We keep getting asked for a pull stud by shops that run BT40 holders on through-coolant machines. These spindles have a 15 degree gripper, and the usual 45 degree studs don't fit it. I'd like us to make our own, about 20,000 a year, for 6 euros or less at the works door. We have bar lathes, machining centres, presses, grinders, a furnace and a finishing line. Forgings, castings, coatings, seals and fasteners can come from the usual suppliers.

The holder's end is a 23 mm collar, and nothing should stand out past it. Inside is a 17 H8 counterbore, 8 mm deep with a 0.5 mm chamfer at the mouth, then an M16 x 2 right-hand thread that's usable to 30 mm from the end face. On the machine side it's JIS B 6339 size 40: head 19 and neck 14 (both 0/-0.1), and a pulling face 15 degrees from square. That face sits 23 mm from the holder's end and the stud finishes at 29, both within 0.1. The drawbar's coolant tube seals on the stud's end round a 7 mm opening.

Normal pull is 8 to 12 kN, 15 at worst, and I want no permanent stretch at two and a half times the worst. Coolant comes at up to 80 bar and 30 l/min, and none may creep out between stud and holder into the spindle taper. Spindles run to 15,000 rpm. Customers fit studs at the bench with an ordinary spanner or a torque wrench; 50 N m is the limit, as more swells the holder's taper. It should last 5,000 spindle hours, with the gripper snapping on and off it at every tool change.

---

## What the stud has to carry

Both ends are fixed by neighbours. The free choices are what lies between them, how the stud is tightened, how it seals, and what it is made of. I measure from the holder's end face, positive toward the gripper.

- **Pull:** 15 kN at worst, 37.5 kN for the no-stretch case.
- **Preload:** 50 N m on M16 with a torque coefficient of 0.2 gives 50 / (0.2 × 0.016) = 15.6 kN.
- **Coolant:** 80 bar on the stud's threaded end, between the 17 mm counterbore and the 6 mm bore, adds at most 8 × 199 = 1.6 kN.
- **Wear:** the fingers strike and rub the same narrow face at every tool change, so that face must be hard while the stud stays tough.

## Choices weighed

| Question | Chosen | Alternative | Why it loses |
|---|---|---|---|
| Tightening | Two flats on the flange, 19 across | Hexagon on the flange, 19 across | Leaves 62 mm² of seat against 104, and needs six flats milled |
| | | 8 mm hexagon socket in the head | Its corners are 9.2 across, so they cut into the end face that the coolant tube seals on |
| Seal to holder | O-ring round the pilot | O-ring under the flange | The flat seat is 2 mm wide; a 2 mm groove takes all of it, and the flats would break into the groove |
| Steel | Case-hardened 16MnCr5 | 42CrMo4, hardened and tempered | Tempered tough, its pulling face is too soft; left hard, the neck is brittle |
| Blank | 25 mm bar | Forged or headed blank | Saves at most about 150 g of steel, but needs dies, and nearly every face must still be cut |

## Head and neck: the gripper's end

Head and neck are made to the middle of their tolerances, 18.95 and 13.95 mm. A 30 degree lead-in with a 1 mm nose radius narrows the head to about 14.7 mm at its end, which guides the fingers over it.

The pulling face meets the neck in a 1 mm radius, because a sharp corner here would start cracks. The head's rear edge has 0.5 mm. A ring 1.4 mm wide and 73 mm² in area is left to bear: 15,000 / 73 = 205 N/mm² if the fingers touch all round, and more where there are gaps between them. That calls for a hard surface.

The neck's section is π/4 × (13.95² − 6²) = 125 mm², so 15 kN gives 120 N/mm².

Of the neck, only the upper part is ground. The wheel runs out at 30 degrees, just above 11.3 mm from the seat, onto a neck already turned to 13.95 mm. It therefore stays 2.5 mm clear of the radius at the cone's root. With grinding stock left on it, the lower neck would be 14.35 mm, over the 14 asked for. So it needs closer turning than the rest: within 0.05 mm of size after hardening. A 45 degree cone then leads the force into the flange.

## Flange and flats: tightening without losing the seat

The flange is 22.8 mm, within 0.1. At the collar's own 23 mm it would stand out by up to 0.019 mm when the pilot sits off centre; at 22.9, its largest, it stays 0.03 mm inside. Its face is the stop that sets the 23 and 29 mm positions.

Spanner size is settled by the pilot. Flats 17 across would reach the pilot and leave no seat beside them. At 19 they stand 0.98 mm outside it, which leaves 0.58 mm of flat seat beyond the root radius. The flats are 12.7 mm wide and run out in the cone, 5.9 mm from the seat. They lie opposite each other, so they cause no imbalance. One of them has "BT40" etched through its black finish.

## Pilot and ring: keeping coolant off the taper

The pilot is 17 h6 and 5.8 mm long: a 1.8 mm land, a 2 mm groove and a 2 mm leading land. The leading land centres the stud before the ring reaches the counterbore.

A stock 14 x 1.5 ring sits on a 14.7 mm floor. Stretching thins its cord to 1.47 mm, and the gap to the counterbore is 1.15 mm, so it is squeezed (1.47 − 1.15) / 1.47 = 22%. It fills 1.69 / 2.3 = 73% of the groove, which leaves room to bulge. The widest gap behind it is 0.038 mm, with the pilot hard against one side of the counterbore, small enough for 70 Shore rubber at 80 bar without a back-up ring.

The pilot's 0.4 mm root radius fits inside the counterbore's 0.5 mm chamfer, so no undercut is needed.

## Relief and thread: the weakest section

Between pilot and thread the shank drops to 13.6 mm. That just passes the holder's thread crests at 13.84 mm and leaves the threading tool almost nothing to cut where it runs out. It is also the smallest plain section: π/4 × (13.6² − 6²) = 117 mm². The thread's stress area less the bore is 156.7 − 28.3 = 128 mm².

At 37.5 kN the relief sees 321 N/mm². Even with the whole preload added it is 53,100 / 117 = 454 N/mm², under the 600 I expect the core to yield at.

The thread runs 15 mm from the tip, 25 mm inside the holder. The tip is chamfered to 12 mm, below the thread's root, so that it starts easily.

## Materials and processes

| Piece | Material | Process | What it asks of the shape |
|---|---|---|---|
| Stud body | 16MnCr5 | Turned in two holdings, flats milled, tumbled, case hardened, blackened, ground, marked | Radii an insert can follow, 0.2 mm a side for grinding, 60 degree centres in both bore mouths |
| O-ring 14 x 1.5 | NBR, 70 Shore A | Bought | A catalogue size |

The body is carburised 0.75 mm deep and tempered to 58 HRC; grinding leaves 0.55 mm. Bore, groove, relief and thread are painted with stop-off paste and stay soft. In the lower neck, which isn't ground, that keeps 3.2 mm of tough wall and only 25% of the section as case. A cased bore would make it 38%.

The 6 euro aim decides three things: bar instead of a blank that needs dies, a stock ring, and grinding only on the head, upper neck, seat and pilot. The rest of the body stays as turned or milled, and blackened. The oxide is about a micron thick and needs no allowance.

## Assembly

1. Wash the body and blow out the bore.
2. Put a thin sleeve over thread and leading land.
3. Slide the greased ring over it into the groove, untwisted.
4. Remove the sleeve and oil the stud.

The customer wipes the oil off the thread, screws the stud home at the bench with thread locker and torques it to 50 N m.

## Check against the brief

- **Holder fit:** met at thread, pilot and depth: M16 x 2, 17 h6, 25 mm deep against 30 usable. Met at the flange too: at most 22.9 mm, it stays inside the 23 mm collar even when the pilot sits off centre.
- **Gripper fit:** met at head (18.95 mm) and neck (13.95 mm), both inside 0/-0.1, and at the 15 degree pulling face and the end, drawn at 23 and 29 mm and to be held within 0.1. The neck keeps its 13.95 mm down to the cone's radius, 8.8 mm from the seat. Check that the fingers don't reach that far.
- **No stretch at 37.5 kN:** met by calculation. With preload, coolant and all the torque added, the relief sees √(468² + 3 × 105²) = 502 N/mm², against the 600 expected; to be confirmed by a proof pull.
- **50 N m with an ordinary spanner:** met with an open-ended one; a torque wrench needs a 19 mm open-ended head. If the relief took all the torque, its shear stress would be 105 N/mm², against about 346 at yield.
- **Coolant:** the 6 mm bore is open throughout, and 30 l/min runs at 18 m/s. The grinding centre widens its mouth to 7 mm, the opening asked for: met. A 7 mm bore would end at 8, and the tube would have to seal outside that. Sealing at 80 bar is to be tested.
- **15,000 rpm:** symmetrical by shape; balance to be tested.
- **5,000 hours:** not shown. Ask the buyer how many tool changes that means, work out fatigue for them, then test for cracks and wear.
- **6 euros:** not costed; steel, ring, machine time, stop-off painting and hardening must be added up before release.
- **20,000 a year:** suits batches on bar lathes, but the hours for turning, painting and grinding are still to be worked out.

Weak spots:

- The torque limit keeps preload low. At 15 kN plus 1.6 kN from coolant, the load slightly exceeds the 15.6 kN preload, so the seat may lose its clamp. Normal pull leaves about 2 kN in hand, but none if the torque coefficient is 0.23. The ring seals radially and doesn't depend on the seat, and thread locker guards against loosening. Fatigue stays open: measure the preload with thread locker, and work out groove, relief and thread with the seat unclamped. If they fall short, the groove's corners or the bore must change.
- The groove's 0.2 mm corners are the sharpest loaded ones, and a break here would free the tool. That's why the groove is painted with stop-off paste, which keeps hard case out of them. They still need crack testing.
- The soft bore and groove depend on the paste. Cut a neck and a pilot and measure hardness across both before release.
- The ground faces are bare steel and need a film of oil.
- In an SK40 holder, whose taper is 3 mm longer, the stud would sit 3 mm wrong, and a tool gripped wrongly can come loose. The packaging must say so, but it gets thrown away, so the stud itself is marked "BT40" too. The mark only warns; the stud still screws in. Nor does "BT40" keep it out of spindles with MAS 403 grippers, which it doesn't fit either. Both risks stay open: ask the buyer whether warnings are enough, and whether the mark should name the gripper too.

design.py (build123d, millimetres) builds the pieces and their assembly, and ends with product, the parts list, where each made piece names the folder of its shop programs. Its other words: order: each copy with the way it comes from, and how far; stands: false if it is held, hung or bolted down; mounted: what a wall, door or bench holds; part_of: the larger machine; yearly: how many are made in a year; spec: the ratings, loads, sizes and flows of such a product.

FILE: design.py
"""Size 40 pull stud with coolant bore, JIS B 6339: it puts a DIN 69872 head on a BT40 holder."""
from math import radians, tan

from build123d import *


# Heights run from the flange's seat toward the head.
LENGTH = 54
PLAY = 0.05  # head, neck and flats are made to the middle of 0/-0.1
PILOT_PLAY = 0.005  # the middle of h6

# Head and neck for the spindle's 15 degree gripper: JIS B 6339 size 40
# On the 65.4 long BT40 taper they are gripped 88.4 and end 94.4 behind the gauge line
# Not for SK40 holders, whose taper is 3 longer, nor for MAS 403 grippers
HEAD_END = 29
HEAD_D = 19 - PLAY
LEAD_LENGTH = 2.7
LEAD_ANGLE = 30
PULL_HEIGHT = 23
PULL_ANGLE = 15
HEAD_EDGE_R = 0.5
NECK_D = 14 - PLAY  # ground down to 11.3 from the seat, turned to size below
BLEND_R = 1

# Flange and pilot for the holder's small end: JIS B 6339 BT40, pilot h6
FLANGE_D = 22.8  # within 0.1: inside the 23 collar even with the pilot off centre
FLANGE_HEIGHT = 4
FLANGE_CHAMFER = 0.5
ACROSS_FLATS = 19 - PLAY
PILOT_D = 17 - PILOT_PLAY
PILOT_LENGTH = 5.8
PILOT_ROOT_R = 0.4  # lies within the counterbore's chamfer

# Static radial gland: the stretched ring is squeezed 22% in the holder's 17 counterbore
RING_CORD = 1.5
GROOVE_D = 14.7
GROOVE_WIDTH = 2
GROOVE_MID = -2.8
GROOVE_CHAMFER = 0.15
CORNER_R = 0.2  # at the groove's floor, which is stopped off for carburising

# Thread for the holder: ISO 261 M16 x 2, 6g, right hand; tightened to 50 N m with thread locker
THREAD_D = 16
THREAD_PITCH = 2
THREAD_LENGTH = 15
TIP_CHAMFER = 2
RELIEF_D = 13.6
RUNOUT_ANGLE = 30

# Coolant passage, with a grinding centre in each mouth
# It is stopped off for carburising, so that the neck is cased from outside only
BORE_D = 6
CENTRE_D = 7  # the opening that the coolant tube seals round
CENTRE_ANGLE = 60

AXIS_HEIGHT = FLANGE_D / 2
FLAT_ROLL = 34.5

TIP = HEAD_END - LENGTH
THREAD_TOP = TIP + THREAD_LENGTH
NOSE_D = HEAD_D - 2 * LEAD_LENGTH * tan(radians(LEAD_ANGLE))
NECK_TOP = PULL_HEIGHT - (HEAD_D - NECK_D) / 2 * tan(radians(PULL_ANGLE))
CONE_TOP = FLANGE_HEIGHT + (FLANGE_D - NECK_D) / 2  # 45 degree cone
GROOVE_WALLS = (GROOVE_MID - GROOVE_WIDTH / 2, GROOVE_MID + GROOVE_WIDTH / 2)
RELIEF_TOP = -PILOT_LENGTH - (PILOT_D - RELIEF_D) / 2  # 45 degree lead-in
CREST_TOP = THREAD_TOP - (THREAD_D - RELIEF_D) / 2 / tan(radians(RUNOUT_ANGLE))


def rims(part, *places):
    """The circular edges at each (diameter, height)."""
    return [edge for edge in part.edges().filter_by(GeomType.CIRCLE) for d, z in places
            if abs(2 * edge.radius - d) + abs(edge.arc_center.Z - z) < 0.01]


def make_stud_body():
    outline = [  # (diameter, height)
        (0, HEAD_END), (NOSE_D, HEAD_END), (HEAD_D, HEAD_END - LEAD_LENGTH), (HEAD_D, PULL_HEIGHT),
        (NECK_D, NECK_TOP), (NECK_D, CONE_TOP),
        (FLANGE_D, FLANGE_HEIGHT), (FLANGE_D, 0), (PILOT_D, 0), (PILOT_D, -PILOT_LENGTH),
        (RELIEF_D, RELIEF_TOP), (RELIEF_D, THREAD_TOP), (THREAD_D, CREST_TOP), (THREAD_D, TIP), (0, TIP),
    ]
    with BuildPart() as body:
        with BuildSketch(Plane.XZ):
            Polygon(*[(d / 2, z) for d, z in outline], align=None)
        revolve(axis=Axis.Z)

        # Seal groove
        with BuildSketch(Plane.XY.offset(GROOVE_MID)):
            Circle(FLANGE_D / 2)
            Circle(GROOVE_D / 2, mode=Mode.SUBTRACT)
        extrude(amount=GROOVE_WIDTH / 2, both=True, mode=Mode.SUBTRACT)

        # Blends and chamfers
        fillet(rims(body, (NOSE_D, HEAD_END), (NECK_D, NECK_TOP), (NECK_D, CONE_TOP),
                    (RELIEF_D, RELIEF_TOP), (RELIEF_D, THREAD_TOP)), BLEND_R)
        fillet(rims(body, (HEAD_D, PULL_HEIGHT)), HEAD_EDGE_R)
        fillet(rims(body, (PILOT_D, 0)), PILOT_ROOT_R)
        fillet(rims(body, *[(GROOVE_D, z) for z in GROOVE_WALLS]), CORNER_R)
        chamfer(rims(body, *[(PILOT_D, z) for z in GROOVE_WALLS]), GROOVE_CHAMFER)
        chamfer(rims(body, (FLANGE_D, 0)), FLANGE_CHAMFER)
        chamfer(rims(body, (THREAD_D, TIP)), TIP_CHAMFER)

        # Spanner flats
        with BuildSketch():
            Circle(FLANGE_D)
            Rectangle(2 * FLANGE_D, ACROSS_FLATS, mode=Mode.SUBTRACT)
        extrude(amount=CONE_TOP, mode=Mode.SUBTRACT)

        # Coolant bore
        with Locations(*[Plane(body.faces().sort_by(Axis.Z)[end]) for end in (0, -1)]):
            CounterSinkHole(BORE_D / 2, CENTRE_D / 2, counter_sink_angle=CENTRE_ANGLE)
    return body.part


def make_o_ring():
    """O-ring 14 x 1.5, as stretched onto the groove's floor."""
    with BuildPart() as ring:
        Torus((GROOVE_D + RING_CORD) / 2, RING_CORD / 2)
    return ring.part


if __name__ == "__main__":
    lying = Pos(0, 0, AXIS_HEIGHT) * Rot(X=FLAT_ROLL + 90) * Rot(Y=-90)
    assembly = Compound(children=[
        lying * make_stud_body(),  # Stud body-1
        lying * Pos(0, 0, GROOVE_MID) * make_o_ring(),  # O-ring-1
    ])

product = {
    "name": "JIS B 6339 size 40 pull stud with coolant bore, for BT40 holders",
    "yearly": 20000,
    "part_of": "BT40 tool holder",
    "stands": False,
    "mounted": ["Stud body-1"],
    "pieces": {
        "Stud body": {
            # Head, upper neck, seat and pilot are ground bright after blackening
            # One flat is then etched "BT40"
            "folder": "stud_body", "material": "case-hardening steel 16MnCr5", "finish": "blackened steel",
            "threads": [{"male": True, "d": THREAD_D, "pitch": THREAD_PITCH,
                         "from": [0, 0, TIP], "to": [0, 0, THREAD_TOP]}],
        },
        "O-ring": {"bought": "ORING 14x1.5", "material": "rubber NBR", "finish": "black rubber"},
    },
    "order": [
        {"put": ["Stud body-1"]},
        # The ring is stretched over a sleeve on thread and pilot, and drops into its groove
        {"put": ["O-ring-1"], "from": [1, 0, 0], "travel": -TIP},
    ],
    "spec": {
        "size": [LENGTH, FLANGE_D, FLANGE_D],
        "grams": 76,
        "mates": [["Stud body-1", "JIS B 6339 BT40 pull stud", [0, 0, AXIS_HEIGHT], [-1, 0, 0]],
                  ["Stud body-1", "M16"]],
        "loads": [
            # The drawbar's greatest pull, which acts all round the pulling face
            {"on": "Stud body-1", "newtons": 15000, "way": [-1, 0, 0], "at": [-PULL_HEIGHT, 0, AXIS_HEIGHT]},
            {"in": "Stud body-1", "bar": 80},
        ],
        "flows": [{"of": "coolant", "bar": 80, "bore": BORE_D,
                   "in": [1 - HEAD_END, 0, AXIS_HEIGHT], "out": [-TIP - 1, 0, AXIS_HEIGHT]}],
    },
}
